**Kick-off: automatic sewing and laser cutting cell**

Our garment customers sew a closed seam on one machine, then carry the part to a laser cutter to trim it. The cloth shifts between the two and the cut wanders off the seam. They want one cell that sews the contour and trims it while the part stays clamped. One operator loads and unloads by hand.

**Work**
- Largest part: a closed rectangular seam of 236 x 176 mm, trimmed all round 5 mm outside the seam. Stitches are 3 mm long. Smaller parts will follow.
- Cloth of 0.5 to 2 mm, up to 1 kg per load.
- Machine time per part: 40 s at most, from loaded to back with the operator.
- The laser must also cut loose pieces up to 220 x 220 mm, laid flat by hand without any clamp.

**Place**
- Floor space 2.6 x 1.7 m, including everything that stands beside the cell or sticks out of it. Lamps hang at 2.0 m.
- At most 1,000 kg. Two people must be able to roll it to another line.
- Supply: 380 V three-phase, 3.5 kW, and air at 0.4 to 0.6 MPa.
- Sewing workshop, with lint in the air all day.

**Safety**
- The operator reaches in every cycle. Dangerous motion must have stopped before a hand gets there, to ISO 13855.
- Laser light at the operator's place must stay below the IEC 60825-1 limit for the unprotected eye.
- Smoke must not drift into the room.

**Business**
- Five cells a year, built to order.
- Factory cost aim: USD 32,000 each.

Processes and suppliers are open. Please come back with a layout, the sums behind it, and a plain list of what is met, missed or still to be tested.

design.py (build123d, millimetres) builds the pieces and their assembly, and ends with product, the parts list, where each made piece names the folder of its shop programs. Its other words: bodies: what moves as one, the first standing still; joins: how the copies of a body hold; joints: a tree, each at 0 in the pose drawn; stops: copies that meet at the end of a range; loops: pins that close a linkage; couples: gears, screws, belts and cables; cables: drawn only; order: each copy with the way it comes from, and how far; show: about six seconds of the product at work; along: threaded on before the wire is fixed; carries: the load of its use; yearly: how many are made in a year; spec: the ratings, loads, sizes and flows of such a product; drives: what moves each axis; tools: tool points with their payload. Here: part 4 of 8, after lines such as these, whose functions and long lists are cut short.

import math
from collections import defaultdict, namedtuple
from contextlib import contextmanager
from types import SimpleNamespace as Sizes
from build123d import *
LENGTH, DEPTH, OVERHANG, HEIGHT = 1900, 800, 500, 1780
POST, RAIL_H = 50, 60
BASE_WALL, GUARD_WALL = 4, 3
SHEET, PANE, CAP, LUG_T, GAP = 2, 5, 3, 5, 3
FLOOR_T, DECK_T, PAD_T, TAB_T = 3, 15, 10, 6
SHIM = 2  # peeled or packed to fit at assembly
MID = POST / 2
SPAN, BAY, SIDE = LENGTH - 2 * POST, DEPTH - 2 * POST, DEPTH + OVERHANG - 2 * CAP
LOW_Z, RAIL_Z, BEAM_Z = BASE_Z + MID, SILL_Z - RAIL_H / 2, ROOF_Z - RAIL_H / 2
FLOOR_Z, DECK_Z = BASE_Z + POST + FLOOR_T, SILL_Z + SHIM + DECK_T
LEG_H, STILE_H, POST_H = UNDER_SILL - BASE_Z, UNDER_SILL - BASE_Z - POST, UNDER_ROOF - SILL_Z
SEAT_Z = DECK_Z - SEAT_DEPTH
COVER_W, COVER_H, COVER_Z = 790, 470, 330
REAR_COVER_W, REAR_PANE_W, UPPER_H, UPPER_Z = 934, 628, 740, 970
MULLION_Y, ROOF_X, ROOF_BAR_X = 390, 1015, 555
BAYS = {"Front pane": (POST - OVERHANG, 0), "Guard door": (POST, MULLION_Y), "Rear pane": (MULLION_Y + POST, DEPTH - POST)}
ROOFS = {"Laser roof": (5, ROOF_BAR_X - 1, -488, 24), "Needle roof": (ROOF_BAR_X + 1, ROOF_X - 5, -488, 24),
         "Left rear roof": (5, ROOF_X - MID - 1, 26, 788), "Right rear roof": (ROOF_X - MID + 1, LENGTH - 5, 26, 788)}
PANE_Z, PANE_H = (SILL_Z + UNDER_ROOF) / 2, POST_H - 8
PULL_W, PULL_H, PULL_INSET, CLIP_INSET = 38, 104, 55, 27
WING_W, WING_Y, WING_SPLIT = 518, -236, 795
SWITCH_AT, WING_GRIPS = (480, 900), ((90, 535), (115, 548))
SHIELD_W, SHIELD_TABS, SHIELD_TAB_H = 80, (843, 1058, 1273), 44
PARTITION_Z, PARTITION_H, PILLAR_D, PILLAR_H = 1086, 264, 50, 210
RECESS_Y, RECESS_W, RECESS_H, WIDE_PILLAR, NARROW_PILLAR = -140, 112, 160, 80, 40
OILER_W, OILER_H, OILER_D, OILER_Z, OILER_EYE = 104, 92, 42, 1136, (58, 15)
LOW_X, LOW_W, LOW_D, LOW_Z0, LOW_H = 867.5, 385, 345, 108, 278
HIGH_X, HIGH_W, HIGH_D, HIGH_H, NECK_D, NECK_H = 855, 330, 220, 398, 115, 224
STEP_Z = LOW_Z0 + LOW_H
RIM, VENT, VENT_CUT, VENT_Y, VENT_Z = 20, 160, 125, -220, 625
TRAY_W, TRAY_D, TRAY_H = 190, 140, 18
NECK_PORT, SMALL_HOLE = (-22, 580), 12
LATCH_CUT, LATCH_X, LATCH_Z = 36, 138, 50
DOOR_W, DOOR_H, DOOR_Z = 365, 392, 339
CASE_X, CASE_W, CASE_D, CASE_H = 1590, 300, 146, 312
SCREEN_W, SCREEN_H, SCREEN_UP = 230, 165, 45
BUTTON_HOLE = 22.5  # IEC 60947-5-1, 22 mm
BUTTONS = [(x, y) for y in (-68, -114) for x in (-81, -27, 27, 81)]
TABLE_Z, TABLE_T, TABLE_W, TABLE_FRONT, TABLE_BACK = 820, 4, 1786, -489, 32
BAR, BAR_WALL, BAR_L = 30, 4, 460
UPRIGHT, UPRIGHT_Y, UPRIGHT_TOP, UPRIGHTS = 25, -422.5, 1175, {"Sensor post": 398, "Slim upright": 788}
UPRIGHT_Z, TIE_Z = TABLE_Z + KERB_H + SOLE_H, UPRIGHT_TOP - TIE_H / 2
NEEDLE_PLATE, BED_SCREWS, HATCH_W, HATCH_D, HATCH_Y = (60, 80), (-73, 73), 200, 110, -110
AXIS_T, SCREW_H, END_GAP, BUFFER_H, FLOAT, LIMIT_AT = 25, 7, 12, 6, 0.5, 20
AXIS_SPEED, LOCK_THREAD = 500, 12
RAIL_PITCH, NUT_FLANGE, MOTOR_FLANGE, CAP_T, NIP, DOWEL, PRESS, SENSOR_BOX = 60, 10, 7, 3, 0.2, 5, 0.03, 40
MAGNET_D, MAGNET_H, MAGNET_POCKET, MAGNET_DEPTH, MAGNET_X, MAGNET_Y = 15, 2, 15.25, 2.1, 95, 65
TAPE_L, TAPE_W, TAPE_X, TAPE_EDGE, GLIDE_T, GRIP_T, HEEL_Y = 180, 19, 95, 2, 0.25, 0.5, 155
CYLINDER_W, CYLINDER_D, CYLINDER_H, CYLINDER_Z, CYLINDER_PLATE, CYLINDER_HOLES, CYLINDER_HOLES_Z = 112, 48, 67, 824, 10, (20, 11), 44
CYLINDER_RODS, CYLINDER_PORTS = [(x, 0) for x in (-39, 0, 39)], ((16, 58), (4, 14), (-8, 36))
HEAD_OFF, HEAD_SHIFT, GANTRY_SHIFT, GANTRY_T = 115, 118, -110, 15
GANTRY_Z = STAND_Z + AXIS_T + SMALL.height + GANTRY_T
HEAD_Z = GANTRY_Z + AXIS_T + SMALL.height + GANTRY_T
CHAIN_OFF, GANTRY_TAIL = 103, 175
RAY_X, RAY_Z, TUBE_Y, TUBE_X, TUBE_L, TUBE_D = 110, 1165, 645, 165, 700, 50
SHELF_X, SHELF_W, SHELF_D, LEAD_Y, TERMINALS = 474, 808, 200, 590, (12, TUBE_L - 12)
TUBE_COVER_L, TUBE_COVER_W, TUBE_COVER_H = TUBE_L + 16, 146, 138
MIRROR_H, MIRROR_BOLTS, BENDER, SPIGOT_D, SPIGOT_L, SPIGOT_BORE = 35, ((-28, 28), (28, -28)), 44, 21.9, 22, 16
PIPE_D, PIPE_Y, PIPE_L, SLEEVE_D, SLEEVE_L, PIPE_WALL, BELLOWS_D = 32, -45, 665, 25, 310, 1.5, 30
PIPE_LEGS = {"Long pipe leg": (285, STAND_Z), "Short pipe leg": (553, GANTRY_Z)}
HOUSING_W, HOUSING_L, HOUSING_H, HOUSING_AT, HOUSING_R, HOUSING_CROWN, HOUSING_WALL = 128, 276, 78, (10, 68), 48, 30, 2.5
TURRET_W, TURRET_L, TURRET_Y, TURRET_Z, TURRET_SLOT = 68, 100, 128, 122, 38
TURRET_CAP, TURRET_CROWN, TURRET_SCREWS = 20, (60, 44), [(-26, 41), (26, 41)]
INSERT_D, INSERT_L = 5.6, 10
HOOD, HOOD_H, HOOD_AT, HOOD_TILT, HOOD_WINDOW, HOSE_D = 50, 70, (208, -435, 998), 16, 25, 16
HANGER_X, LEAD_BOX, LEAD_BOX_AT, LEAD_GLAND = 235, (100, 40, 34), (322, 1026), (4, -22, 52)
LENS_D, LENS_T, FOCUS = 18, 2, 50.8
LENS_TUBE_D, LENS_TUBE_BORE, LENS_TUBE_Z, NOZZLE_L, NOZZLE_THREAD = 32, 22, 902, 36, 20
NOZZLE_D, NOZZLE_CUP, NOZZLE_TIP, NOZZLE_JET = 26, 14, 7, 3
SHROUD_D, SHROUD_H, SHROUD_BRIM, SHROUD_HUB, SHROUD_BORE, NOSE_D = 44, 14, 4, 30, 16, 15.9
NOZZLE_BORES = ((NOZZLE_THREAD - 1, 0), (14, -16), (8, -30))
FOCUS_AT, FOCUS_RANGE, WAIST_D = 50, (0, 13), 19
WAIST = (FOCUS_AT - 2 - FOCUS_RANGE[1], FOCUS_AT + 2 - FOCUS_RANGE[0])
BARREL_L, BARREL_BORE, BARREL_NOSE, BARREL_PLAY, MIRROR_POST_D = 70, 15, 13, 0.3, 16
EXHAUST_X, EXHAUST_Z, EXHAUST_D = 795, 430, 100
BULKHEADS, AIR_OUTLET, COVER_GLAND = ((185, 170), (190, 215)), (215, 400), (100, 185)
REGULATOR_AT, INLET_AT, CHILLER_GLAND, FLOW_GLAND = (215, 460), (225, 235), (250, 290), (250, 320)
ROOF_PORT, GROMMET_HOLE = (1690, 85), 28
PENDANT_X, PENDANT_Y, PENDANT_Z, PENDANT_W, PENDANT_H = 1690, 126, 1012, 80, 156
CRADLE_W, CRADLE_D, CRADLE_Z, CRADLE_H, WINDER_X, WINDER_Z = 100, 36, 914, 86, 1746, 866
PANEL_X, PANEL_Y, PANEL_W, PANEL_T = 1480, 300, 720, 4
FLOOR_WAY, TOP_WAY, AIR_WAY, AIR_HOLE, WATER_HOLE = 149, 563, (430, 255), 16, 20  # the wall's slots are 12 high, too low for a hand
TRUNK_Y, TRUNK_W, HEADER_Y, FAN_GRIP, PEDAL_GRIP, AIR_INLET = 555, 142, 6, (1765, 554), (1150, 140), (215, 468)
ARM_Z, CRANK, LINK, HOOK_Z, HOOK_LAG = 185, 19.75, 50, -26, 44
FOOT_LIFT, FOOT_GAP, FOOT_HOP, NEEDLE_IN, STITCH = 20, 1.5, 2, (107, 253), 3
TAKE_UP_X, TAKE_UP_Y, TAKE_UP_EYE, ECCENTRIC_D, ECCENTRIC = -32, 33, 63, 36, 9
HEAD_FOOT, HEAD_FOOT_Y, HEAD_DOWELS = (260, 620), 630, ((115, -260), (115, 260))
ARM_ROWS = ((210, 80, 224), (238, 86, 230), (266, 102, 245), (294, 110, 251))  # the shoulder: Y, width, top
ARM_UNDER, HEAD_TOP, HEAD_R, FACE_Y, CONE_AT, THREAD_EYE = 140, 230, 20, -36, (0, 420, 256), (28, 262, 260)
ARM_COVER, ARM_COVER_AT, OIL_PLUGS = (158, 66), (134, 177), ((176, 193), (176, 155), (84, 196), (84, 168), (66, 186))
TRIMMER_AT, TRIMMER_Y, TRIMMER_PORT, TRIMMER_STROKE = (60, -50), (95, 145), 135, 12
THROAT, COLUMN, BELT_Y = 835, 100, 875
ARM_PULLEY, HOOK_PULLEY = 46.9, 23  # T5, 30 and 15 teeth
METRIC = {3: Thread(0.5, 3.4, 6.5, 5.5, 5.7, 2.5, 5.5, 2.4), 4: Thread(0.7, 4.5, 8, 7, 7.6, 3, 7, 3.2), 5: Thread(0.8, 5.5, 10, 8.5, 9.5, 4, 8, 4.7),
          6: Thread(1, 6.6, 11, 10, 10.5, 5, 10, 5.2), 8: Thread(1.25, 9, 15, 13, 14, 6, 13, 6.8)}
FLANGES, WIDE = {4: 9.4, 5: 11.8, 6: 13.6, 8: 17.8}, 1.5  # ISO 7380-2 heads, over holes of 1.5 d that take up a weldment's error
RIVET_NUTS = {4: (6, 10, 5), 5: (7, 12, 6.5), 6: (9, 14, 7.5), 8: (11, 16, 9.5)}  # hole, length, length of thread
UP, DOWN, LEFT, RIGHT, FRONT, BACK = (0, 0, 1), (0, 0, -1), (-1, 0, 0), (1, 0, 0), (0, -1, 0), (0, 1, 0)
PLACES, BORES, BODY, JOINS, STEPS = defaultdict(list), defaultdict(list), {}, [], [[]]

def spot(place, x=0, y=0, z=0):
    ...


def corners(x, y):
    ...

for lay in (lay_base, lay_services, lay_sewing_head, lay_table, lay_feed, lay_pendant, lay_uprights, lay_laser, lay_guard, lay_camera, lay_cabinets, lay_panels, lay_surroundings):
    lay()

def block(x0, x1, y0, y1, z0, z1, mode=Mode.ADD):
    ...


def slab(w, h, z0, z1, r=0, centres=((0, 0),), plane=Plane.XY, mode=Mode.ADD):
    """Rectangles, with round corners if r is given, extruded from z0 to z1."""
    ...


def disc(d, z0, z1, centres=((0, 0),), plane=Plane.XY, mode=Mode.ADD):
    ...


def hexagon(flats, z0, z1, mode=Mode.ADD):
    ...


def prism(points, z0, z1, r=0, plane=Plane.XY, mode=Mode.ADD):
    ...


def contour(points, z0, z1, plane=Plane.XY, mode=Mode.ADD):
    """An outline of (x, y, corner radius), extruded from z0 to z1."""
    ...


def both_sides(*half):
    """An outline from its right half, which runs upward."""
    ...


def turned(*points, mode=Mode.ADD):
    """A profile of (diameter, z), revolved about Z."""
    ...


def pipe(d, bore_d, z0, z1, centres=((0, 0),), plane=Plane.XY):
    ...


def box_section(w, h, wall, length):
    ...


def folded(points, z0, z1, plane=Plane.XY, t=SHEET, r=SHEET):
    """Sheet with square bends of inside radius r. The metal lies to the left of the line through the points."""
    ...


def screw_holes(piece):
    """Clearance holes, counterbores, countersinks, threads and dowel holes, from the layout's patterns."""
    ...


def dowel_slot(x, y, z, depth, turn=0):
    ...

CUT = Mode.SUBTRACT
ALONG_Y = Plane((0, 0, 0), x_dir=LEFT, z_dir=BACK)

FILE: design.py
def make_tube_shelf():
    with BuildPart() as p:
        slab(SHELF_W, SHELF_D, 0, TAB_T, 5)
        disc(WATER_HOLE, 0, TAB_T, [(TUBE_X - SHELF_X + x, -52) for x in (65, TUBE_L - 65)], mode=CUT)  # water hoses
        disc(SMALL_HOLE, 0, TAB_T, [(TUBE_X - SHELF_X + x, LEAD_Y - TUBE_Y) for x in TERMINALS], mode=CUT)
        screw_holes("Tube shelf")
    return p.part


def make_gantry_plate():
    with BuildPart() as p:
        prism([(-80, -152), (50, -152), (50, -63), (485, -63), (485, 125), (124, 125), (124, GANTRY_TAIL + 17), (82, GANTRY_TAIL + 17), (82, 63), (-80, 63)], -GANTRY_T, 0, 10)
        screw_holes("Gantry plate")
    return p.part


def make_head_plate():
    with BuildPart() as p:
        prism([(-24, -139), (24, -139), (24, -68), (63, -68), (63, 68), (24, 68), (24, 121), (-24, 121), (-24, 68), (-63, 68), (-63, -68), (-24, -68)], -GANTRY_T, 0, 9)
        disc(LENS_TUBE_D + BARREL_PLAY, -GANTRY_T, 0, [(0, -HEAD_OFF)], mode=CUT)
        screw_holes("Head plate")
    return p.part


def make_mirror_post():
    with BuildPart() as p:
        pipe(MIRROR_POST_D, METRIC[6].clear, 0, RAY_Z - MIRROR_H - GANTRY_Z)
        chamfer(p.edges().filter_by(GeomType.CIRCLE).group_by(SortBy.RADIUS)[-1], 0.5)
    return p.part


def pillow(w, h, z0, z1, r, crown, centre=(0, 0), mode=Mode.ADD):
    """A block with round corners whose top edge is rounded too."""
    with BuildPart(mode=Mode.PRIVATE) as shape:
        slab(w, h, z0, z1, r, [centre])
        fillet(shape.edges().group_by(Axis.Z)[-1], crown)
    add(shape.part, mode=mode)


def make_gantry_housing():
    wall, turret, bosses = HOUSING_WALL, [(0, TURRET_Y)], [(x, TURRET_Y + y) for x, y in TURRET_SCREWS]
    with BuildPart() as p:
        pillow(HOUSING_W, HOUSING_L, 0, HOUSING_H, HOUSING_R, HOUSING_CROWN, HOUSING_AT)
        pillow(HOUSING_W + 5, HOUSING_L + 5, 26, 36, HOUSING_R + 2.5, 2, HOUSING_AT)  # belt rib
        slab(TURRET_W, TURRET_L, 50, TURRET_Z, 10, turret)
        slab(50, 36, 0, LUG_T, 6, [(34, -73)])
        pillow(HOUSING_W - 2 * wall, HOUSING_L - 2 * wall, 0, HOUSING_H - wall, HOUSING_R - wall, HOUSING_CROWN - wall, HOUSING_AT, CUT)
        slab(TURRET_W - 2 * wall, TURRET_L - 2 * wall, 50, TURRET_Z, 10 - wall, turret, mode=CUT)
        slab(13, 15, TURRET_Z - 14, TURRET_Z, 6, bosses)
        disc(INSERT_D, TURRET_Z - INSERT_L - 1, TURRET_Z, bosses, mode=CUT)
        slab(TURRET_SLOT, 80, TURRET_Y - TURRET_L / 2, TURRET_Y + TURRET_L / 2, 17, [(0, HOUSING_H + 41)], ALONG_Y, CUT)  # the beam pipe's way
        slab(4, 30, -TURRET_W / 2, wall - TURRET_W / 2, 1.5, [(TURRET_Y + y, 100) for y in (-32, -24, -16)], Plane.YZ, CUT)  # the motor's vents
        slab(166, 130, 54, 80, 4, [(49, 0)], Plane.YZ, CUT)  # for the motor and its leads
        prism([(60, 0), (220, 0), (220, 20), (84, 10)], -60, 80, plane=Plane.YZ, mode=CUT)  # passes over the Y motor
        screw_holes("Gantry housing")
    return p.part


def make_housing_cap():
    length, height = TURRET_CROWN
    crown = (0, (length - TURRET_L) / 2 + 4)
    with BuildPart() as p:
        pillow(TURRET_W + 4, TURRET_L + 4, 0, TURRET_CAP, 12, 4)
        pillow(TURRET_W - 8, length, 4, height, 8, 6, crown)
        slab(TURRET_W - 2, TURRET_L - 2, 0, TURRET_CAP - 3, 9, mode=CUT)
        pillow(TURRET_W - 14, length - 6, 0, height - 3, 5, 3, crown, CUT)
        slab(16, 18, 0, TURRET_CAP - 2, 7, TURRET_SCREWS)
        screw_holes("Housing cap")
    return p.part


def make_beam_pipe():
    with BuildPart() as p:
        pipe(PIPE_D, PIPE_D - 2 * PIPE_WALL, 0, PIPE_L)
    return p.part


def make_beam_sleeve():
    with BuildPart() as p:
        pipe(SLEEVE_D, SLEEVE_D - 2 * PIPE_WALL, 0, SLEEVE_L)
    return p.part


def make_pipe_leg(piece):
    height = RAY_Z - PIPE_LEGS[piece][1]
    with BuildPart() as p:
        folded([(0, height + 26), (0, 0), (30, 0)], -31, 31, Plane.YZ, CAP, CAP)
        disc(PIPE_D + 0.3, 0, CAP, [(0, height)], ALONG_Y, CUT)
        screw_holes(piece)
    return p.part


def make_tube_cover():
    half = TUBE_COVER_W / 2
    with BuildPart() as p:
        folded([(-98, 0), (-half, 0), (-half, TUBE_COVER_H), (half, TUBE_COVER_H), (half, 0), (98, 0)], -TUBE_COVER_L / 2, TUBE_COVER_L / 2, Plane.YZ)
        screw_holes("Tube cover")
    return p.part


def end_sheet():
    slab(TUBE_COVER_W + 2 * SHEET, TUBE_COVER_H + SHEET, 0, SHEET, 2 * SHEET, [(0, (TUBE_COVER_H + SHEET) / 2)])


def make_tube_cover_end():
    with BuildPart() as p:
        end_sheet()
    return p.part


def make_tube_cover_front():
    with BuildPart() as p:
        end_sheet()
        disc(SPIGOT_BORE + 2, 0, SHEET, [(0, RAY_Z - GANTRY_Z)], mode=CUT)
    return p.part


def make_lens_tube():
    with BuildPart() as p:
        pipe(LENS_TUBE_D, LENS_TUBE_BORE, 0, HEAD_Z - LENS_TUBE_Z - 1)
        screw_holes("Lens tube")
    return p.part


def make_focus_barrel():
    d, relief = LENS_TUBE_BORE - BARREL_PLAY, NOZZLE_THREAD - 1.6
    with BuildPart() as p:
        turned((BARREL_BORE, 0), (LENS_D, 0), (LENS_D, 3), (NOZZLE_THREAD, 4), (NOZZLE_THREAD, BARREL_NOSE - 2), (relief, BARREL_NOSE - 2), (relief, BARREL_NOSE),
               (d, BARREL_NOSE), (d, WAIST[0]), (WAIST_D, WAIST[0]), (WAIST_D, WAIST[1]), (d, WAIST[1]), (d, BARREL_L - 1), (d - 2, BARREL_L), (BARREL_BORE, BARREL_L))
    return p.part


def make_nozzle():
    with BuildPart() as p:
        turned((0, -NOZZLE_L), (NOZZLE_TIP, -NOZZLE_L), (NOSE_D, SHROUD_BRIM - NOZZLE_L), (NOSE_D, SHROUD_H - NOZZLE_L), (NOZZLE_D, -NOZZLE_CUP),
               (NOZZLE_D, NOZZLE_CUP - 0.5), (NOZZLE_D - 1, NOZZLE_CUP), (0, NOZZLE_CUP))
        for d, z in ((NOZZLE_THREAD, 3), *NOZZLE_BORES, (NOZZLE_JET, -NOZZLE_L)):
            disc(d, z, NOZZLE_CUP, mode=CUT)
        screw_holes("Nozzle")
    return p.part


def make_nozzle_shroud():
    with BuildPart() as p:
        turned((SHROUD_BORE, 0), (SHROUD_D, 0), (SHROUD_D, SHROUD_BRIM), (SHROUD_HUB, SHROUD_BRIM), (SHROUD_HUB, SHROUD_H), (SHROUD_BORE, SHROUD_H))  # catches what the cut throws back
        screw_holes("Nozzle shroud")
    return p.part


def make_hood_shell():
    with BuildPart() as p:
        box_section(HOOD, HOOD, CAP, HOOD_H)
        screw_holes("Hood shell")
    return p.part


def make_hood_lid():
    with BuildPart() as p:
        slab(HOOD, HOOD, 0, CAP, 4.5)
        disc(HOSE_D - 4, 0, CAP, mode=CUT)
        screw_holes("Hood lid")
    return p.part


def make_hood_spigot():
    with BuildPart() as p:
        pipe(HOSE_D, HOSE_D - 4, 0, 30)
    return p.part


def make_hood_bracket():
    left, right, z, top = HOOD_AT[0] - 13, UPRIGHTS["Sensor post"] + UPRIGHT / 2, LEAD_BOX_AT[1], TIE_Z + 9
    with BuildPart() as p:
        prism([(left, z - 20), (right, z - 20), (right, z + 20), (HANGER_X + 9, z + 20), (HANGER_X + 9, top), (HANGER_X - 9, top), (HANGER_X - 9, z + 4), (left, z + 4)], 0, TAB_T, 4)
        screw_holes("Hood bracket")
    return p.part


# Guard

def make_middle_beam():
    with BuildPart() as p:
        box_section(POST, RAIL_H, GUARD_WALL, SPAN)
        screw_holes("Middle beam")
    return p.part


def make_rear_beam():
    with BuildPart() as p:
        box_section(POST, RAIL_H, GUARD_WALL, SPAN)
        screw_holes("Rear beam")
    return p.part


def make_front_beam():
    with BuildPart() as p:
        box_section(POST, RAIL_H, GUARD_WALL, ROOF_X - POST)
        screw_holes("Front beam")
    return p.part


def make_left_beam():
    with BuildPart() as p:
        box_section(POST, RAIL_H, GUARD_WALL, SIDE)
        screw_holes("Left beam")
    return p.part


def make_right_beam():
    with BuildPart() as p:
        box_section(POST, RAIL_H, GUARD_WALL, SIDE)
        screw_holes("Right beam")
    return p.part


def make_rear_roof_beam():
    with BuildPart() as p:
        box_section(POST, RAIL_H, GUARD_WALL, BAY)
        screw_holes("Rear roof beam")
    return p.part


def make_front_roof_beam():
    with BuildPart() as p:
        box_section(POST, RAIL_H, GUARD_WALL, OVERHANG - POST)
        screw_holes("Front roof beam")
    return p.part


def make_roof_bar():
    with BuildPart() as p:
        box_section(BAR, BAR, BAR_WALL, OVERHANG - POST)
        screw_holes("Roof bar")
    return p.part


def make_guard_post():
    with BuildPart() as p:
        box_section(POST, POST, GUARD_WALL, POST_H)
    return p.part


def make_corner_post():
    with BuildPart() as p:
        box_section(POST, POST, GUARD_WALL, POST_H)
        screw_holes("Corner post")
    return p.part


def make_hinge_post():
    with BuildPart() as p:
        box_section(POST, POST, GUARD_WALL, POST_H)
        screw_holes("Hinge post")
    return p.part


def make_wing_post():
    with BuildPart() as p:
        box_section(POST, POST, GUARD_WALL, POST_H)
        screw_holes("Wing post")
    return p.part


def make_side_post():
    with BuildPart() as p:
        box_section(POST, POST, GUARD_WALL, POST_H)
        screw_holes("Side post")
    return p.part


def make_rear_post():
    with BuildPart() as p:
        box_section(POST, POST, GUARD_WALL, POST_H)
        screw_holes("Rear post")
    return p.part


def make_guard_tab():
    with BuildPart() as p:
        slab(28, 40, 0, TAB_T, 2)
        screw_holes("Guard tab")
    return p.part


def make_curtain_shield():
    tabs = [(MID, z - SHIELD_TABS[1]) for z in SHIELD_TABS]
    with BuildPart() as p:
        with BuildSketch():
            with Locations(((POST + SHIELD_W) / 2, 0)):
                Rectangle(SHIELD_W - POST, SHIELD_TABS[2] - SHIELD_TABS[0] + SHIELD_TAB_H)
            with Locations(*tabs):
                Rectangle(POST, SHIELD_TAB_H)
                SlotOverall(24, METRIC[5].clear, mode=CUT)
                SlotOverall(18, METRIC[5].clear - 2.5, rotation=90, mode=CUT)
        extrude(amount=CAP)
    return p.part


def make_partition():
    with BuildPart() as p:
        slab(RECESS_W + WIDE_PILLAR + NARROW_PILLAR, PARTITION_H, 0, PANEL_T, 4, [((WIDE_PILLAR - NARROW_PILLAR) / 2, PARTITION_H / 2)])
        screw_holes("Partition")
    return p.part


def make_wide_pillar():
    with BuildPart() as p:
        box_section(PILLAR_D, WIDE_PILLAR, SHEET, PILLAR_H - SHEET)
    return p.part


def make_pillar_sole():
    with BuildPart() as p:
        for width, side in ((WIDE_PILLAR, 1), (NARROW_PILLAR, -1)):
            slab(PILLAR_D, width, 0, SHEET, 3, [(-PILLAR_D / 2, side * (RECESS_W + width) / 2)])
        block(-6, 0, -RECESS_W / 2 - 6, RECESS_W / 2 + 6, 0, SHEET)
    return p.part


def make_narrow_pillar():
    with BuildPart() as p:
        box_section(PILLAR_D, NARROW_PILLAR, SHEET, PILLAR_H - SHEET)
    return p.part


def make_lintel():
    with BuildPart() as p:
        folded([(-PILLAR_D + 3, PILLAR_H - RECESS_H), (-PILLAR_D + 3, 0), (0, 0)], -RECESS_W / 2, RECESS_W / 2, Plane.XZ)
    return p.part


def make_fan_bracket():
    with BuildPart() as p:
        folded([(0, -36), (0, TAB_T), (-68, TAB_T)], -120, 20, Plane.YZ, TAB_T, TAB_T)
        contour([(20, 0, 0), (-20, 0, 0), (-20, -15, 2), (-92, -15, 8), (-120, -50, 8), (-120, -68, 6), (-80, -68, 20), (20, -26, 8)], -36, TAB_T, mode=Mode.INTERSECT)
        screw_holes("Fan bracket")
    return p.part


def side_pane(piece, sides):
    """A clear pane for one bay of the left side, with cut-outs for its pulls."""
    y0, y1 = BAYS[piece]
    slab(y1 - y0 - 2 * GAP, PANE_H, 0, PANE, 3)
    slab(PULL_W, PULL_H, 0, PANE, 3, [(side * ((y1 - y0) / 2 - PULL_INSET), 0) for side in sides], mode=CUT)


def roof_pane(piece):
    x0, x1, y0, y1 = ROOFS[piece]
    slab(x1 - x0, y1 - y0, 0, PANE, 3)


def make_front_pane():
    with BuildPart() as p:
        side_pane("Front pane", (-1, 1))
    return p.part


def make_guard_door():
    with BuildPart() as p:
        side_pane("Guard door", (1,))
        screw_holes("Guard door")
    return p.part


def make_rear_pane():
    with BuildPart() as p:
        side_pane("Rear pane", (-1, 1))
    return p.part


def make_pane_shoe():
    with BuildPart() as p:
        folded([(-13, 16), (-13, 0), (14, 0)], -22, 22, Plane.XZ, CAP, CAP)
        screw_holes("Pane shoe")
    return p.part


def make_back_pane():
    with BuildPart() as p:
        slab(REAR_PANE_W, UPPER_H, 0, PANE, 3)
        screw_holes("Back pane")
    return p.part


def make_laser_roof():
    with BuildPart() as p:
        roof_pane("Laser roof")
        screw_holes("Laser roof")
    return p.part


def make_needle_roof():
    with BuildPart() as p:
        roof_pane("Needle roof")
        screw_holes("Needle roof")
    return p.part


def make_left_rear_roof():
    with BuildPart() as p:
        roof_pane("Left rear roof")
        screw_holes("Left rear roof")
    return p.part


def make_right_rear_roof():
    x, y, _ = spot(PLACES["Right rear roof"][0])
    with BuildPart() as p:
        roof_pane("Right rear roof")
        disc(GROMMET_HOLE, 0, PANE, [(ROOF_PORT[0] - x, ROOF_PORT[1] - y)], mode=CUT)
        screw_holes("Right rear roof")
    return p.part


def make_side_panel():
    with BuildPart() as p:
        slab(DEPTH - 30, UPPER_H, 0, SHEET, 3)
        disc(GROMMET_HOLE, 0, SHEET, [(SWITCH_AT[0] - (DEPTH + MID) / 2, SWITCH_AT[1] - UPPER_Z)], mode=CUT)  # mains
        screw_holes("Side panel")
    return p.part


def make_wing_panel():
    height = UPPER_Z + UPPER_H / 2 - WING_SPLIT
    with BuildPart() as p:
        slab(WING_W, height, 0, SHEET, 3, [(0, height / 2)])
        screw_holes("Wing panel")
    return p.part


def make_wing_skirt():
    height = WING_SPLIT - GAP - RAIL_Z
    with BuildPart() as p:
        slab(WING_W, height, 0, SHEET, 3, [(0, height / 2)])
        screw_holes("Wing skirt")
    return p.part


# Covers, cabinets and screen case

def make_left_cover():
    with BuildPart() as p:
        slab(COVER_W, COVER_H, 0, SHEET, 3)
        for d, ports in ((BUTTON_HOLE, (*BULKHEADS, AIR_OUTLET)), (GROMMET_HOLE, [COVER_GLAND]), (SMALL_HOLE, [CHILLER_GLAND, FLOW_GLAND])):
            disc(d, 0, SHEET, [(DEPTH / 2 - y, z - COVER_Z) for y, z in ports], mode=CUT)
        screw_holes("Left cover")
    return p.part


def make_right_cover():
    with BuildPart() as p:
        slab(COVER_W, COVER_H, 0, SHEET, 3)
        with BuildSketch():  # air for the drives
            with Locations((-200, -130), (-200, 130)), GridLocations(0, 18, 1, 6):
                SlotOverall(160, 6)
        extrude(amount=SHEET, mode=CUT)
        disc(SMALL_HOLE, 0, SHEET, [(y - DEPTH / 2, z - COVER_Z) for y, z in WING_GRIPS], mode=CUT)
        screw_holes("Right cover")
    return p.part


def make_rear_cover():
    with BuildPart() as p:
        slab(REAR_COVER_W, COVER_H, 0, SHEET, 3)
        screw_holes("Rear cover")
    return p.part


def make_exhaust_cover():
    with BuildPart() as p:
        slab(REAR_COVER_W, COVER_H, 0, SHEET, 3)
        for d, (x, z) in ((EXHAUST_D + 8, (EXHAUST_X, EXHAUST_Z)), (BUTTON_HOLE, AIR_INLET)):
            disc(d, 0, SHEET, [(spot(PLACES["Exhaust cover"][0])[0] - x, z - COVER_Z)], mode=CUT)
        screw_holes("Exhaust cover")
    return p.part


def make_cabinet_door():
    with BuildPart() as p:
        folded([(DOOR_W / 2, -18), (DOOR_W / 2, 0), (-DOOR_W / 2, 0), (-DOOR_W / 2, -18)], -DOOR_H / 2, DOOR_H / 2, Plane.XZ)
        screw_holes("Cabinet door")
    return p.part


def make_cabinet_trough():
    with BuildPart() as p:
        folded([(-LOW_W / 2, LOW_H - SHEET), (-LOW_W / 2, 0), (LOW_W / 2, 0), (LOW_W / 2, LOW_H - SHEET)], 0, LOW_D - 3 * SHEET, Plane.XZ)
    return p.part


def make_cabinet_back():
    with BuildPart() as p:
        slab(LOW_W, LOW_H, 0, SHEET, 2)
        slab(54, 24, 0, SHEET, 2, [(-LOW_W / 2, 12 - LOW_H / 2)])  # ear
        screw_holes("Cabinet back")
    return p.part


def make_cabinet_rim():
    with BuildPart() as p:
        slab(LOW_W, LOW_H, 0, SHEET, 2)
        slab(LOW_W - 2 * RIM, LOW_H - 2 * RIM, 0, SHEET, 5, mode=CUT)
        screw_holes("Cabinet rim")
    return p.part


def make_cabinet_top():
    with BuildPart() as p:
        slab(LOW_W, LOW_D - 3 * SHEET, 0, SHEET)
        slab(240, 240, 0, SHEET, 10, mode=CUT)  # air and leads
    return p.part


def make_cabinet_lid():
    with BuildPart() as p:
        slab(LOW_W, LOW_H, 0, SHEET, 2)
        slab(LATCH_CUT, LATCH_CUT, 0, SHEET, 3, [(-LATCH_X, LATCH_Z), (LATCH_X, LATCH_Z)], mode=CUT)
        screw_holes("Cabinet lid")
    return p.part


def make_cabinet_neck():
    with BuildPart() as p:
        folded([(HIGH_W / 2, 0), (HIGH_W / 2, NECK_H), (-HIGH_W / 2, NECK_H), (-HIGH_W / 2, 0)], 0, NECK_D, Plane.XZ)
        disc(SMALL_HOLE, -HIGH_W / 2, 0, [(NECK_PORT[0], NECK_PORT[1] - STEP_Z)], Plane.YZ, CUT)
    return p.part


def make_hook_cabinet():
    with BuildPart() as p:
        folded([(-HIGH_W / 2, 0), (-HIGH_W / 2, -HIGH_D), (HIGH_W / 2, -HIGH_D), (HIGH_W / 2, 0)], 0, HIGH_H)
        slab(VENT_CUT, VENT_CUT, -HIGH_W / 2, SHEET - HIGH_W / 2, 3, [(VENT_Y + NECK_D, VENT_Z - STEP_Z)], Plane.YZ, CUT)
        screw_holes("Hook cabinet")
    return p.part


def make_hook_cabinet_back():
    with BuildPart() as p:
        block(-HIGH_W / 2, HIGH_W / 2, 0, 130, 0, SHEET)
    return p.part


def make_drip_tray():
    with BuildPart() as p:
        folded([(0, 48), (0, 0), (TRAY_D, 0), (TRAY_D, TRAY_H)], -TRAY_W / 2, TRAY_W / 2, Plane.YZ)  # under the hook
        screw_holes("Drip tray")
    return p.part


def make_drip_tray_end():
    with BuildPart() as p:
        slab(TRAY_D, TRAY_H, 0, SHEET, 2)  # welded oil-tight
    return p.part


def make_screen_case():
    with BuildPart() as p:
        folded([(CASE_W / 2, -CASE_D), (CASE_W / 2, 0), (-CASE_W / 2, 0), (-CASE_W / 2, -CASE_D)], 0, CASE_H - 2 * SHEET)
        disc(GROMMET_HOLE, -SHEET, 0, [(-100, 110)], ALONG_Y, CUT)  # leads
        screw_holes("Screen case")
    return p.part


def make_case_floor():
    with BuildPart() as p:
        slab(CASE_W, CASE_D, 0, SHEET, 2)
    return p.part


def make_case_top():
    with BuildPart() as p:
        slab(CASE_W, CASE_D, 0, SHEET, 2)
        disc(20, 0, SHEET, [(25, CASE_D / 2 - 90)], mode=CUT)
        screw_holes("Case top")
    return p.part


def make_case_rim():
    with BuildPart() as p:
        slab(CASE_W, CASE_H, 0, SHEET, 2)
        slab(CASE_W - 2 * RIM, CASE_H - 2 * RIM, 0, SHEET, 5, mode=CUT)
        screw_holes("Case rim")
    return p.part


def make_screen_panel():
    with BuildPart() as p:
        slab(CASE_W, CASE_H, 0, SHEET, 2)
        slab(SCREEN_W - 20, SCREEN_H - 20, 0, SHEET, 3, [(0, SCREEN_UP)], mode=CUT)
        disc(BUTTON_HOLE, 0, SHEET, BUTTONS, mode=CUT)
        screw_holes("Screen panel")
    return p.part


def make_pendant_stand():
    left, right = (PENDANT_X - WINDER_X + side * (CRADLE_W / 2 - 6) for side in (-1, 1))
    neck, top = CRADLE_Z - 8 - DECK_Z, CRADLE_Z + CRADLE_H - DECK_Z
    with BuildPart() as p:
        folded([(-50, 0), (TAB_T, 0), (TAB_T, top)], left, 70, Plane.YZ, TAB_T, TAB_T)
        contour([(-70, 0, 0), (70, 0, 0), (70, neck, 6), (right, neck, 6), (right, top, 4), (left, top, 4), (left, neck, 4), (-70, neck, 6)], -TAB_T, 50, Plane.XZ, Mode.INTERSECT)
        screw_holes("Pendant stand")
    return p.part


def make_pendant_cradle():
    half = CRADLE_W / 2
    with BuildPart() as p:
        folded([(half, -CRADLE_D), (half, 0), (-half, 0), (-half, -CRADLE_D)], 0, CRADLE_H, t=CAP, r=CAP)
        prism([(-CRADLE_D, CRADLE_H - 34), (-14, CRADLE_H), (-CRADLE_D, CRADLE_H)], -half, half, plane=Plane.YZ, mode=CUT)
        screw_holes("Pendant cradle")
    return p.part


def make_gun_hook():
    with BuildPart() as p:
        folded([(2, 54), (-25, 54), (-25, 0), (34, 0)], -8, 8, Plane.YZ, LUG_T, LUG_T)
        screw_holes("Gun hook")
    return p.part


# Bought: fasteners

def shank(d, length):
    turned((0, 0), (d, 0), (d, 0.5 - length), (d - 1, -length), (0, -length))

def make_cap_screw(d, length):
    with BuildPart() as p:
        shank(d, length)
        disc(METRIC[d].head, 0, d)
        hexagon(METRIC[d].key, 0.45 * d, d, CUT)
    return p.part


def make_button_screw(d, length):
    head, height = METRIC[d].button / 2, 0.55 * d
    with BuildPart() as p:
        with BuildSketch(Plane.XZ):
            with BuildLine():
                Polyline((0.4 * head, height), (0, height), (0, 0), (head, 0), (head, 0.15 * height))
                RadiusArc((0.4 * head, height), (head, 0.15 * height), 1.3 * head)
            make_face()
        revolve(axis=Axis.Z)
        shank(d, length)
        hexagon(0.6 * d, 0.4 * height, height, CUT)
    return p.part


def make_flange_screw(d, length):
    with BuildPart() as p:
        add(make_button_screw(d, length))
        disc(FLANGES[d], 0, 0.18 * d)
    return p.part


def make_rivet_nut(d, wall):
    hole, length, threaded = RIVET_NUTS[d]
    with BuildPart() as p:
        turned((d + 0.4, 0), (hole + 1, 0), (hole, -0.5), (hole, -wall), (hole + 2.5, -wall), (hole + 2.5, -wall - 1.2), (hole, -wall - 1.2), (hole, -length),
               (d, -length), (d, threaded - length), (d + 0.4, threaded - length))
    return p.part


def make_washer(d, bore_d, t):
    with BuildPart() as p:
        pipe(d, bore_d, 0, t)
    return p.part


def make_nylon_insert_nut(d):
    with BuildPart() as p:
        hexagon(METRIC[d].flats, 0, METRIC[d].nut)
        disc(1.4 * d, 0, METRIC[d].nut + 1.5)
        disc(d, 0, 2 * d, mode=CUT)
    return p.part


def make_leg_shim():
    with BuildPart() as p:
        slab(50, 50, 0, SHIM, 3)
        slab(13, 40, 0, SHIM, 6, [(0, 13.5)], mode=CUT)
    return p.part


def make_countersunk_screw(d, length):
    with BuildPart() as p:
        shank(d, length)
        turned((0, 0), (2.24 * d, 0), (d, -0.62 * d), (0, -0.62 * d))
        hexagon(0.6 * d, -0.45 * d, 0, CUT)
    return p.part


def make_set_screw(d, length):
    with BuildPart() as p:
        shank(d, length)
        hexagon(d / 2, -3, 0, CUT)
    return p.part


def make_nut(d, flats, height):
    with BuildPart() as p:
        hexagon(flats, 0, height)
        disc(d, 0, height, mode=CUT)
    return p.part


def make_tape(thickness):
    with BuildPart() as p:
        slab(TAPE_L, TAPE_W, 0, thickness, 4)
    return p.part


def make_jig_pin():
    with BuildPart() as p:
        turned((0, 0), (5.5, 0), (5.5, 0.8), (4, 0.8), (4, 7.5), (3, 8), (0, 8))
    return p.part


def make_jig_magnet():
    with BuildPart() as p:
        disc(MAGNET_D, 0, MAGNET_H)
        chamfer(p.edges().filter_by(GeomType.CIRCLE), 0.3)
    return p.part


def make_dowel(d, length):
    with BuildPart() as p:
        disc(d, 0, length)
        chamfer(p.edges().filter_by(GeomType.CIRCLE), d / 10)
    return p.part


def make_board_spacer():
    with BuildPart() as p:
        hexagon(5.5, 0, 10)
        shank(3, 6)
        screw_holes("Board spacer")
    return p.part


def make_focus_screw():
    with BuildPart() as p:
        turned((0, 0), (3, 0), (4, 0.5), (4, 8), (12, 8), (12, 12), (0, 12))
    return p.part


# Bought: axis parts

def rail_section(s, play=0.0):
    half, top = s.rail / 2 + play, s.rail_h + play
    side = [(half, 0), (half, 5), (half - 2, 7), (half - 2, s.rail_h - 6 - play), (half, s.rail_h - 4 - play), (half, top - 1), (half - 1, top)]
    return side + [(-y, z) for y, z in side[::-1]]


def make_rail(axis):
    with BuildPart() as p:
        prism(rail_section(axis.size), 5 - axis.length / 2, axis.length / 2 - 5, plane=Plane.YZ)
        screw_holes(f"{axis.name} rail")
    return p.part


def make_guide_block(s):
    with BuildPart() as p:
        slab(s.block_l - 20, s.block_w, 4.5, s.height)
        slab(s.block_l, s.block_w - 1, 5, s.height - 1)  # end caps with wipers
        prism(rail_section(s, 0.03), -s.block_l / 2, s.block_l / 2, plane=Plane.YZ, mode=CUT)
        disc(s.nipple, s.block_l / 2, s.block_l / 2 + s.nipple_l, [(0, s.nipple_h)], Plane.YZ)  # grease nipple
        screw_holes(f"Guide block {s.name}")
    return p.part


def make_ball_screw(axis):
    s = axis.size
    tail, shoulder, thread, tip = -axis.length - FLOAT, -s.seat - 2 * s.bearing_w, LOCK_THREAD - s.seat, 12 - s.coupling_at - s.coupling_l
    stub, end = (s.tail, tail - 2 * s.bearing_w - LOCK_THREAD) if s.tail_pair else (s.tail + 0.01, tail - s.bearing_w - 1)
    with BuildPart() as p:
        turned((0, end), (s.tail - 1, end), (stub, end + 0.5), (stub, tail), (s.screw, tail), (s.screw, shoulder),
               (s.journal, shoulder), (s.journal, thread), (s.end, thread), (s.end, tip - 0.5), (s.end - 1, tip), (0, tip))
    return p.part


def make_ball_nut(axis):
    s = axis.size
    with BuildPart() as p:
        disc(s.flange, 0, NUT_FLANGE)
        slab(s.flange, s.flats, 0, NUT_FLANGE, mode=Mode.INTERSECT)
        disc(s.nut - 0.04, NUT_FLANGE - s.nut_l, 0)
        disc(s.screw + 0.1, NUT_FLANGE - s.nut_l, NUT_FLANGE, mode=CUT)
        disc(METRIC[s.bolt].clear, 0, NUT_FLANGE, [(-s.nut_circle / 2, 0), (s.nut_circle / 2, 0)], mode=CUT)
        screw_holes(f"{axis.name} nut")
    return p.part


def make_outer_ring(bore_d, d, width):
    with BuildPart() as p:
        pipe(d, bore_d + 7.05, -width, 0)
        chamfer(p.edges().filter_by(GeomType.CIRCLE).group_by(SortBy.RADIUS)[-1], 0.3)
    return p.part


def make_inner_ring(bore_d, width):
    with BuildPart() as p:
        pipe(bore_d + 7, bore_d, -width, 0)
    return p.part


def make_lock_nut(s):
    with BuildPart() as p:
        disc(s.journal + 5, 0, 4)
        hexagon(s.journal + 7, 4, 10)
        disc(s.journal, 0, 10, mode=CUT)
    return p.part


def make_coupling(s):
    length = s.coupling_l
    with BuildPart() as p:
        turned((s.shaft, 0), (s.coupling, 0), (s.coupling, -0.4 * length), (s.coupling - 4, -0.4 * length), (s.coupling - 4, -0.6 * length), (s.coupling, -0.6 * length),
               (s.coupling, -length), (s.end, -length), (s.end, -length / 2), (s.shaft, -length / 2))
    return p.part


def make_servo_motor(axis):
    s, length = axis.size, axis.motor_l
    with BuildPart() as p:
        slab(s.motor, s.motor, 0, MOTOR_FLANGE, 4)
        disc(s.pilot - 0.04, -3, 0)
        with BuildSketch() as stator:
            Rectangle(s.motor, s.motor)
            chamfer(stator.vertices(), 0.3 * s.motor)
        extrude(amount=length - 26)
        disc(s.motor - 6, length - 26, length)  # encoder
        block(-10, 10, 0, s.motor / 2 + 12, length - 54, length - 32)  # power socket
        block(-9, 9, 0, s.motor / 2 + 12, length - 22, length - 4)  # encoder socket
        disc(s.shaft + 0.06, -3, length - 20, mode=CUT)
        disc(s.motor / 2 + 1, 14, length - 39, mode=CUT)
        screw_holes(f"{axis.name} motor")
    return p.part


def make_servo_rotor(axis):
    with BuildPart() as p:
        disc(axis.size.shaft, -axis.size.shaft_l, axis.motor_l - 21)
        disc(axis.size.motor / 2, 14.1, axis.motor_l - 39.1)
    return p.part


def make_buffer():
    with BuildPart() as p:
        turned((0, 0), (10, 0), (9, BUFFER_H), (0, BUFFER_H))
        shank(4, 8)
    return p.part


def make_proximity_sensor():
    with BuildPart() as p:
        slab(26, 12, 0, 8, 1)
        screw_holes("Proximity sensor")
    return p.part


def chain_links(chain, places, width, closed):
    """Side plates and cross bars of a cable chain, at places in the XZ plane."""
    for side in (-width / 2, width / 2 - 2):
        with BuildSketch(Plane.XZ.offset(side)) as plates:
            with Locations(*places):
                SlotOverall(chain.pitch + 5, chain.h)
                Circle(chain.h // 7 + 0.5, mode=CUT)
        extrude(plates.sketch, 2)
    with BuildSketch(Plane.XZ) as bars:
        with Locations(*[place * Pos(0, side * (chain.h / 2 - 0.75)) for k, place in enumerate(places) for side in ((-1, 1) if closed and k else (-1,))]):
            Rectangle(3, 1.5)
    extrude(bars.sketch, width / 2 - 2, both=True)


def make_chain_run(chain):
    width = chain.w + 5
    with BuildPart() as p:
        chain_links(chain, [Pos(x, chain.h / 2) for x in range(0, chain.run, chain.pitch)], width, False)
        slab(20, width, 0, 2)
        screw_holes(f"{chain.name} chain run")
    return p.part


def make_chain_loop(chain):
    radius = chain.rise / 2 - 1
    bend = [Pos(chain.reach, chain.h / 2 - radius) * Rot(0, 0, -k * 180 / 7) * Pos(0, radius) for k in range(8)]
    with BuildPart() as p:
        chain_links(chain, [Pos(x, chain.h / 2) for x in range(0, chain.reach, chain.pitch)] + bend, chain.w, True)
        slab(20, chain.w, 0, 2)
        screw_holes(f"{chain.name} chain loop")
    return p.part


# Bought: pneumatics

def make_jig_cylinder():
    with BuildPart() as p:
        slab(CYLINDER_W, CYLINDER_D, 0, CYLINDER_H, 2)
        slab(9, 10, CYLINDER_W / 2, CYLINDER_W / 2 + 10, 2, CYLINDER_PORTS, Plane.YZ)  # two elbows, and the reed switches' plug
        disc(16.1, 3, CYLINDER_H, CYLINDER_RODS, mode=CUT)
        slab(4, 8, 0, CYLINDER_H, centres=[(x, -CYLINDER_D / 2) for x in (-4, 4)], mode=CUT)  # grooves for the reed switches
        screw_holes("Jig cylinder")
    return p.part


def make_jig_piston():
    with BuildPart() as p:
        slab(CYLINDER_W - 2, CYLINDER_D - 2, CYLINDER_H + 1, CYLINDER_H + 1 + CYLINDER_PLATE, 3, [(0, -2)])
        disc(16, 4, CYLINDER_H + 1, CYLINDER_RODS)
        screw_holes("Jig piston")
    return p.part


def make_pin_cylinder():
    with BuildPart() as p:
        slab(28, 40, -57, -11, 2)
        disc(8.1, -44, -11, mode=CUT)
        disc(4.1, -44, -11, [(0, -13), (0, 13)], mode=CUT)
        screw_holes("Pin cylinder")
    return p.part


def make_pin_piston():
    with BuildPart() as p:
        slab(26, 36, -8, 0, 2)
        disc(8, -43, -8)
        disc(4, -43, -8, [(0, -13), (0, 13)])
        screw_holes("Pin piston")
    return p.part


def make_valve_manifold():
    with BuildPart() as p:
        slab(140, 56, 0, 3, 3)
        slab(104, 56, 3, 28)
        slab(18, 90, 28, 62, 2, [(x, 0) for x in range(-20, 41, 20)])  # jig, table pin, thread trimmer, nozzle
        screw_holes("Valve manifold")
    return p.part


def make_air_regulator():
    with BuildPart() as p:
        slab(84, 20, 0, 5, 2, [(0, 38)])
        block(-44, 44, -20, 28, 0, 56)
        upright = Plane((-20, 0, 32), x_dir=RIGHT, z_dir=BACK)
        disc(38, -105, -20, plane=upright)  # filter bowl
        disc(12, -140, -105, plane=upright)  # drain
        disc(30, 28, 70, [(20, -6)], upright)  # knob
        block(8, 40, -56, -20, 0, 50)
        disc(42, 50, 70, [(24, -42)])  # gauge
        screw_holes("Air regulator")
    return p.part


def make_shut_off_lever():
    with BuildPart() as p:
        disc(30, 56, 74, [(24, 2)])
        prism([(-128, -54), (26, -8), (22, 12), (-132, -34)], 60, 68, 4)
    return p.part


# Bought: sewing head. Its origin is the needle hole, and its arm runs along Y.

def head_outline(inset=0):
    return both_sides((28 - inset, 85 + inset), (45 - inset, 135), (45 - inset, HEAD_TOP - inset))


def take_up_slot():
    block(36, 47, TAKE_UP_Y - 0.5, TAKE_UP_Y + 3.5, ARM_Z - 29, ARM_Z + 29, CUT)


def make_sewing_body():
    back, foot = THROAT + COLUMN, SEAT_Z - TABLE_Z
    with BuildPart() as p:
        for y, width, top in ARM_ROWS:
            with BuildSketch(ALONG_Y.offset(y)):
                with Locations((0, (ARM_UNDER + top) / 2)):
                    RectangleRounded(width, top - ARM_UNDER, width / 2 - 22)
        loft()
        neck, shoulder = p.faces().filter_by(Plane.XZ).sort_by(Axis.Y)
        extrude(neck, ARM_ROWS[0][0] - 40, dir=FRONT)
        extrude(shoulder, THROAT + 10 - ARM_ROWS[-1][0], dir=BACK)
        prism(head_outline(), FACE_Y, 22, HEAD_R, ALONG_Y)
        slab(90, 102, 22, 50, 19, [(0, 177)], ALONG_Y)  # collar
        pillow(48, 140, 220, HEAD_TOP - 1, 10, 4, (0, 128))  # top cover
        with BuildPart() as column:
            prism(both_sides((78, -20), (66, 258)), THROAT, back, 30, ALONG_Y)
            fillet(column.faces().sort_by(Axis.Y)[0].edges(), 4)
        slab(100, 64, -50, back, 10, [(0, -38)], ALONG_Y)  # bed
        slab(2 * BED_SCREWS[1] + 18, 30, -20, -6, 5, [(0, -20)])  # lugs for the table
        slab(*NEEDLE_PLATE, -6, -2, 4)
        slab(170, 600, foot, -60, 20, [(0, back - 300)])
        slab(*HEAD_FOOT, foot, foot + 12, 12, [(0, HEAD_FOOT_Y)])
        slab(*ARM_COVER, -44, -30, 8, [ARM_COVER_AT], Plane.YZ)
        slab(ARM_COVER[0] - 4, ARM_COVER[1] - 4, -47, -44, 6, [ARM_COVER_AT], Plane.YZ)  # side cover, with its screws
        disc(6, -49, -47, [(ARM_COVER_AT[0] + y, ARM_COVER_AT[1] + z) for y, z in corners(70, 24)], Plane.YZ)
        slab(4, 20, -46, -35, 1, [(y, 122) for y in (-12, -20, -28)], Plane.YZ, CUT)  # vents
        disc(70, 236, CONE_AT[2], [CONE_AT[:2]])  # thread stand
        disc(8, CONE_AT[2], CONE_AT[2] + 120, [CONE_AT[:2]])
        x, y, z = THREAD_EYE
        slab(10, 40, y - 1, y + 1, 4, [(-x, z - 15)], ALONG_Y)
        disc(5, y - 1, y + 1, [(-x, z)], ALONG_Y, CUT)
        slab(150, 576, foot, -76, 12, [(0, back - 300)], mode=CUT)
        prism(head_outline(7), FACE_Y, 17, HEAD_R - 7, ALONG_Y, CUT)
        slab(77, 84, 13, 40, 12, [(0, 179)], ALONG_Y, CUT)
        block(-38, 38, -12, 5, 170, 182)  # upper needle bar bush
        disc(5, TAKE_UP_Y, 40, [(-TAKE_UP_X, ARM_Z)], ALONG_Y)  # the take-up lever's pivot
        take_up_slot()
        disc(64, 70, THROAT - 20, [(0, ARM_Z)], ALONG_Y, CUT)
        block(-45, 45, THROAT + 15, back - 15, -56, 225, CUT)
        block(-24, 24, -30, 32, -58, -2, CUT)  # hook room
        block(-24, 24, -50, -30, -58, -10, CUT)  # open nose, for the bobbin
        block(-51, -24, 13, 31, -17.2, -12.8, CUT)  # the trimmer's way
        disc(15.06, 40, back, [(0, ARM_Z)], ALONG_Y, CUT)
        disc(10.06, 30, back - 4, [(0, HOOK_Z)], ALONG_Y, CUT)
        disc(8.06, 80, HEAD_TOP - 4, mode=CUT)
        disc(7.06, 80, 240, [(-14, -22)], mode=CUT)
        dowel_slot(HEAD_DOWELS[1][0], HEAD_FOOT_Y + HEAD_DOWELS[1][1], foot, 12, 90)
        screw_holes("Sewing body")
    return p.part


def make_face_cover():
    with BuildPart() as p:
        prism(head_outline(), FACE_Y - 14, FACE_Y, HEAD_R, ALONG_Y)
        fillet(p.faces().sort_by(Axis.Y)[0].edges(), 12)
        disc(8, FACE_Y - 16, FACE_Y - 14, [(-22, 206), (22, 206), (0, 108)], ALONG_Y)
    return p.part


def make_oil_plug():
    with BuildPart() as p:
        pillow(7, 11, 0, 2.5, 3, 1)
    return p.part


def make_oil_window():
    with BuildPart() as p:
        slab(28, 18, -47, -45, 2, [(-8, 182)], Plane.YZ)
    return p.part


def make_needle_plate():
    with BuildPart() as p:
        slab(*NEEDLE_PLATE, -2, 0, 4)
        disc(2.6, -2, 0, mode=CUT)
        prism([(-12, -2), (-12, -3), (-3, -3), (-5, -2)], -5, 5, plane=Plane.YZ)  # fixed knife
    return p.part


def make_trimmer_cylinder():
    x, z = TRIMMER_AT
    with BuildPart() as p:
        slab(20, 20, *TRIMMER_Y, 2, [TRIMMER_AT], ALONG_Y)
        disc(9, -x - 20, -x - 10, [(TRIMMER_PORT, z)], Plane.YZ)  # push-in fitting
        disc(6.06, TRIMMER_Y[0], TRIMMER_Y[1] - 5, [TRIMMER_AT], ALONG_Y, CUT)
        disc(4, -x - 20, -x, [(TRIMMER_PORT, z)], Plane.YZ, CUT)
    return p.part


def make_trimmer_knife():
    x, z = TRIMMER_AT
    with BuildPart() as p:
        disc(6, 26, TRIMMER_PORT - 6, [TRIMMER_AT], ALONG_Y)
        prism([(x + 4, z - 4), (x + 4, -13), (23.5, -13), (23.5, -4), (21, -4), (21, -17), (x - 4, -17), (x - 4, z - 4)], 26, 30, plane=ALONG_Y)
        prism([(6, -3.05), (9, -4.5), (30, -4.5), (30, -3.05)], -23.5, 5, plane=Plane.YZ)  # its bevelled edge shears both threads against the fixed knife
    return p.part


def make_thread_tensioner():
    with BuildPart() as p:
        for d, x0, x1 in ((26, 45, 51), (10, 51, 64), (20, 64, 74)):
            disc(d, x0, x1, [(-12, 160), (-5, 205)], Plane.YZ)
        block(45, 47, -30, 46, 142, 222)
        block(47, 70, 42, 46, 152, 218)  # take-up guard
        take_up_slot()
    return p.part


def make_take_up_lever():
    with BuildPart() as p:
        with BuildSketch(Plane((0, TAKE_UP_Y + 3, ARM_Z), x_dir=RIGHT, z_dir=FRONT)):
            SlotCenterToCenter(2 * ECCENTRIC, ECCENTRIC_D + 8)
            with Locations(((TAKE_UP_X + TAKE_UP_EYE) / 2, 0)):
                SlotCenterToCenter(TAKE_UP_EYE - TAKE_UP_X, 8)
            SlotCenterToCenter(2 * ECCENTRIC + 0.2, ECCENTRIC_D + 0.06, mode=CUT)
            with Locations((TAKE_UP_X, 0)):
                Circle(2.53, mode=CUT)
            with Locations((TAKE_UP_EYE, 0)):
                Circle(2, mode=CUT)
        extrude(amount=3)
    return p.part


def make_sewing_motor():
    start = THROAT + COLUMN
    with BuildPart() as p:
        slab(80, 80, start, start + 86, 12, [(0, ARM_Z)], ALONG_Y)
        disc(15.06, start, start + 86, [(0, ARM_Z)], ALONG_Y, CUT)
    return p.part


def make_arm_shaft():
    end = THROAT + COLUMN + 87
    with BuildPart() as p:
        for d, y0, y1 in ((56, 14, 28), (24, 28, 39.9), (15, 28, end), (ARM_PULLEY, BELT_Y - 1, BELT_Y + 16), (70, end, end + 12)):
            disc(d, y0, y1, [(0, ARM_Z)], ALONG_Y)
        disc(8, 6.5, 14, [(0, ARM_Z + CRANK)], ALONG_Y)  # crank pin
        disc(ECCENTRIC_D, TAKE_UP_Y - 1, TAKE_UP_Y + 4, [(ECCENTRIC, ARM_Z)], ALONG_Y)  # works the take-up lever
    return p.part


def make_needle_link():
    top = ARM_Z + CRANK
    with BuildPart() as p:
        with BuildSketch(ALONG_Y.offset(7)):
            with Locations((0, top - LINK / 2)):
                SlotCenterToCenter(LINK, 14, rotation=90)
            with Locations((0, top), (0, top - LINK)):
                Circle(4.03, mode=CUT)
        extrude(amount=6.9)
    return p.part


def make_needle_bar():
    stud = ARM_Z + CRANK - LINK
    with BuildPart() as p:
        turned((0, 25), (1.2, 29), (1.2, 56), (2, 58), (2, 67), (8, 67), (8, 225), (0, 225))
        block(-7, 7, -7, 6.9, stud - 6, stud + 6)
        disc(8, 6, 13.5, [(0, stud)], ALONG_Y)
    return p.part


def make_hook_shaft():
    face = Plane(ALONG_Y.location * Pos(0, HOOK_Z) * Rot(0, 0, -HOOK_LAG))
    with BuildPart() as p:
        for d, y0, y1 in ((40, 0.7, 20), (18, 20, 31.9), (10, 20, THROAT + COLUMN - 4.1), (HOOK_PULLEY, BELT_Y - 1, BELT_Y + 16)):
            disc(d, y0, y1, plane=face)
        disc(32, 0, 14, plane=face, mode=CUT)
        prism([(4, 15), (0, 20), (-12, 22), (-10, 11)], 0, 8, plane=face, mode=CUT)  # the point passes 1.5 over the needle's eye when this has risen 2
        disc(26, 3, 14, plane=face)  # bobbin
    return p.part


def make_hook_belt():
    lean = math.asin((ARM_PULLEY - HOOK_PULLEY) / 2 / (ARM_Z - HOOK_Z))
    with BuildPart() as p:
        with BuildSketch(ALONG_Y.offset(BELT_Y)):
            for thick, mode in ((2, Mode.ADD), (0, CUT)):
                wheels = ((HOOK_PULLEY / 2 + thick, HOOK_Z), (ARM_PULLEY / 2 + thick, ARM_Z))
                side = [(r * math.cos(lean), z - r * math.sin(lean)) for r, z in wheels]
                Polygon(*side, *[(-x, z) for x, z in side[::-1]], align=None, mode=mode)
                for r, z in wheels:
                    with Locations((0, z)):
                        Circle(r, mode=mode)
        extrude(amount=15)
    return p.part


def make_foot_motor():
    with BuildPart() as p:
        pillow(26, 66, HEAD_TOP, HEAD_TOP + 24, 10, 6, (-14, -2))  # rack case
        slab(34, 30, 24, 100, 6, [(14, HEAD_TOP + 15)], ALONG_Y)
        disc(7.06, HEAD_TOP, HEAD_TOP + 22, [(-14, -22)], mode=CUT)
    return p.part


def make_presser_foot():
    sole = FOOT_LIFT + FOOT_GAP
    with BuildPart() as p:
        disc(8, sole, sole + 2)
        prism([(2, -2), (-2, 2), (-17, -20), (-11, -24)], sole + 13, sole + 16)
        prism([(0, -2.6), (-2.4, -1), (-3.2, -2.4), (-0.8, -3.9)], sole, sole + 14)
        disc(7, sole + 13, HEAD_TOP + 21, [(-14, -22)])
        disc(4, sole, sole + 16, mode=CUT)
    return p.part


def make_thread_cone():
    with BuildPart() as p:
        turned((8.4, 0), (66, 0), (66, 8), (42, 105), (24, 112), (8.4, 112))
    return p.part


def make_thread_oiler():
    drop, out = OILER_EYE
    with BuildPart() as p:
        pillow(OILER_W, OILER_H, 0, OILER_D, 5, 3)
        slab(3, 22, OILER_D, OILER_D + 1, centres=[(-28, -18)])  # level marks
        slab(26, 3, OILER_D, OILER_D + 1, centres=[(-16, -22)])
        block(-2, 2, -drop - 6, -OILER_H / 2, out - 6, out + 6)  # the wick's holder, with the thread's eye
        disc(6, -2, 2, [(-drop, out)], Plane.YZ, CUT)
        screw_holes("Thread oiler")
    return p.part


# Bought: laser and extraction

def make_laser_tube():
    with BuildPart() as p:
        turned((0, 0), (28, 0), (28, 25), (TUBE_D, 45), (TUBE_D, TUBE_L - 45), (28, TUBE_L - 25), (28, TUBE_L), (0, TUBE_L))
        disc(12, -59, 0, [(16, 65), (-16, TUBE_L - 65)], Plane.YZ)  # water leaves high and enters low
        disc(10, -16, 45, [(-52, 65)], Plane.XZ)
        disc(10, 16, 45, [(-52, TUBE_L - 65)], Plane.XZ)
        disc(3, -24, 0, [(0, z) for z in TERMINALS], Plane.YZ)
        turned((12, 50), (TUBE_D - 4, 50), (TUBE_D - 4, TUBE_L - 50), (12, TUBE_L - 50), mode=CUT)
    return p.part


def make_terminal_boot():
    with BuildPart() as p:
        turned((3.1, 0), (16, 0), (16, 12), (9, 22), (5, 22), (5, 10), (3.1, 10))
    return p.part


def make_tube_saddle():
    height = RAY_Z - GANTRY_Z
    with BuildPart() as p:
        slab(30, 116, 0, 6, 3)
        slab(20, 84, 6, height - 1)
        slab(20, 60, 14, height - 36, mode=CUT)
        disc(TUBE_D, -10, 10, [(0, height)], Plane.YZ, CUT)
        screw_holes("Tube saddle")
    return p.part


def make_tube_strap():
    with BuildPart() as p:
        disc(TUBE_D + 10, -10, 10, plane=Plane.YZ)
        split(bisect_by=Plane.XY.offset(1))
        slab(20, 84, 1, 7)
        disc(TUBE_D, -10, 10, plane=Plane.YZ, mode=CUT)
        screw_holes("Tube strap")
    return p.part


def mirror_plane():
    """The face of a bender's mirror."""
    return Plane((0, 0, MIRROR_H), x_dir=(-1, 1, 0), z_dir=(1, 1, 0))
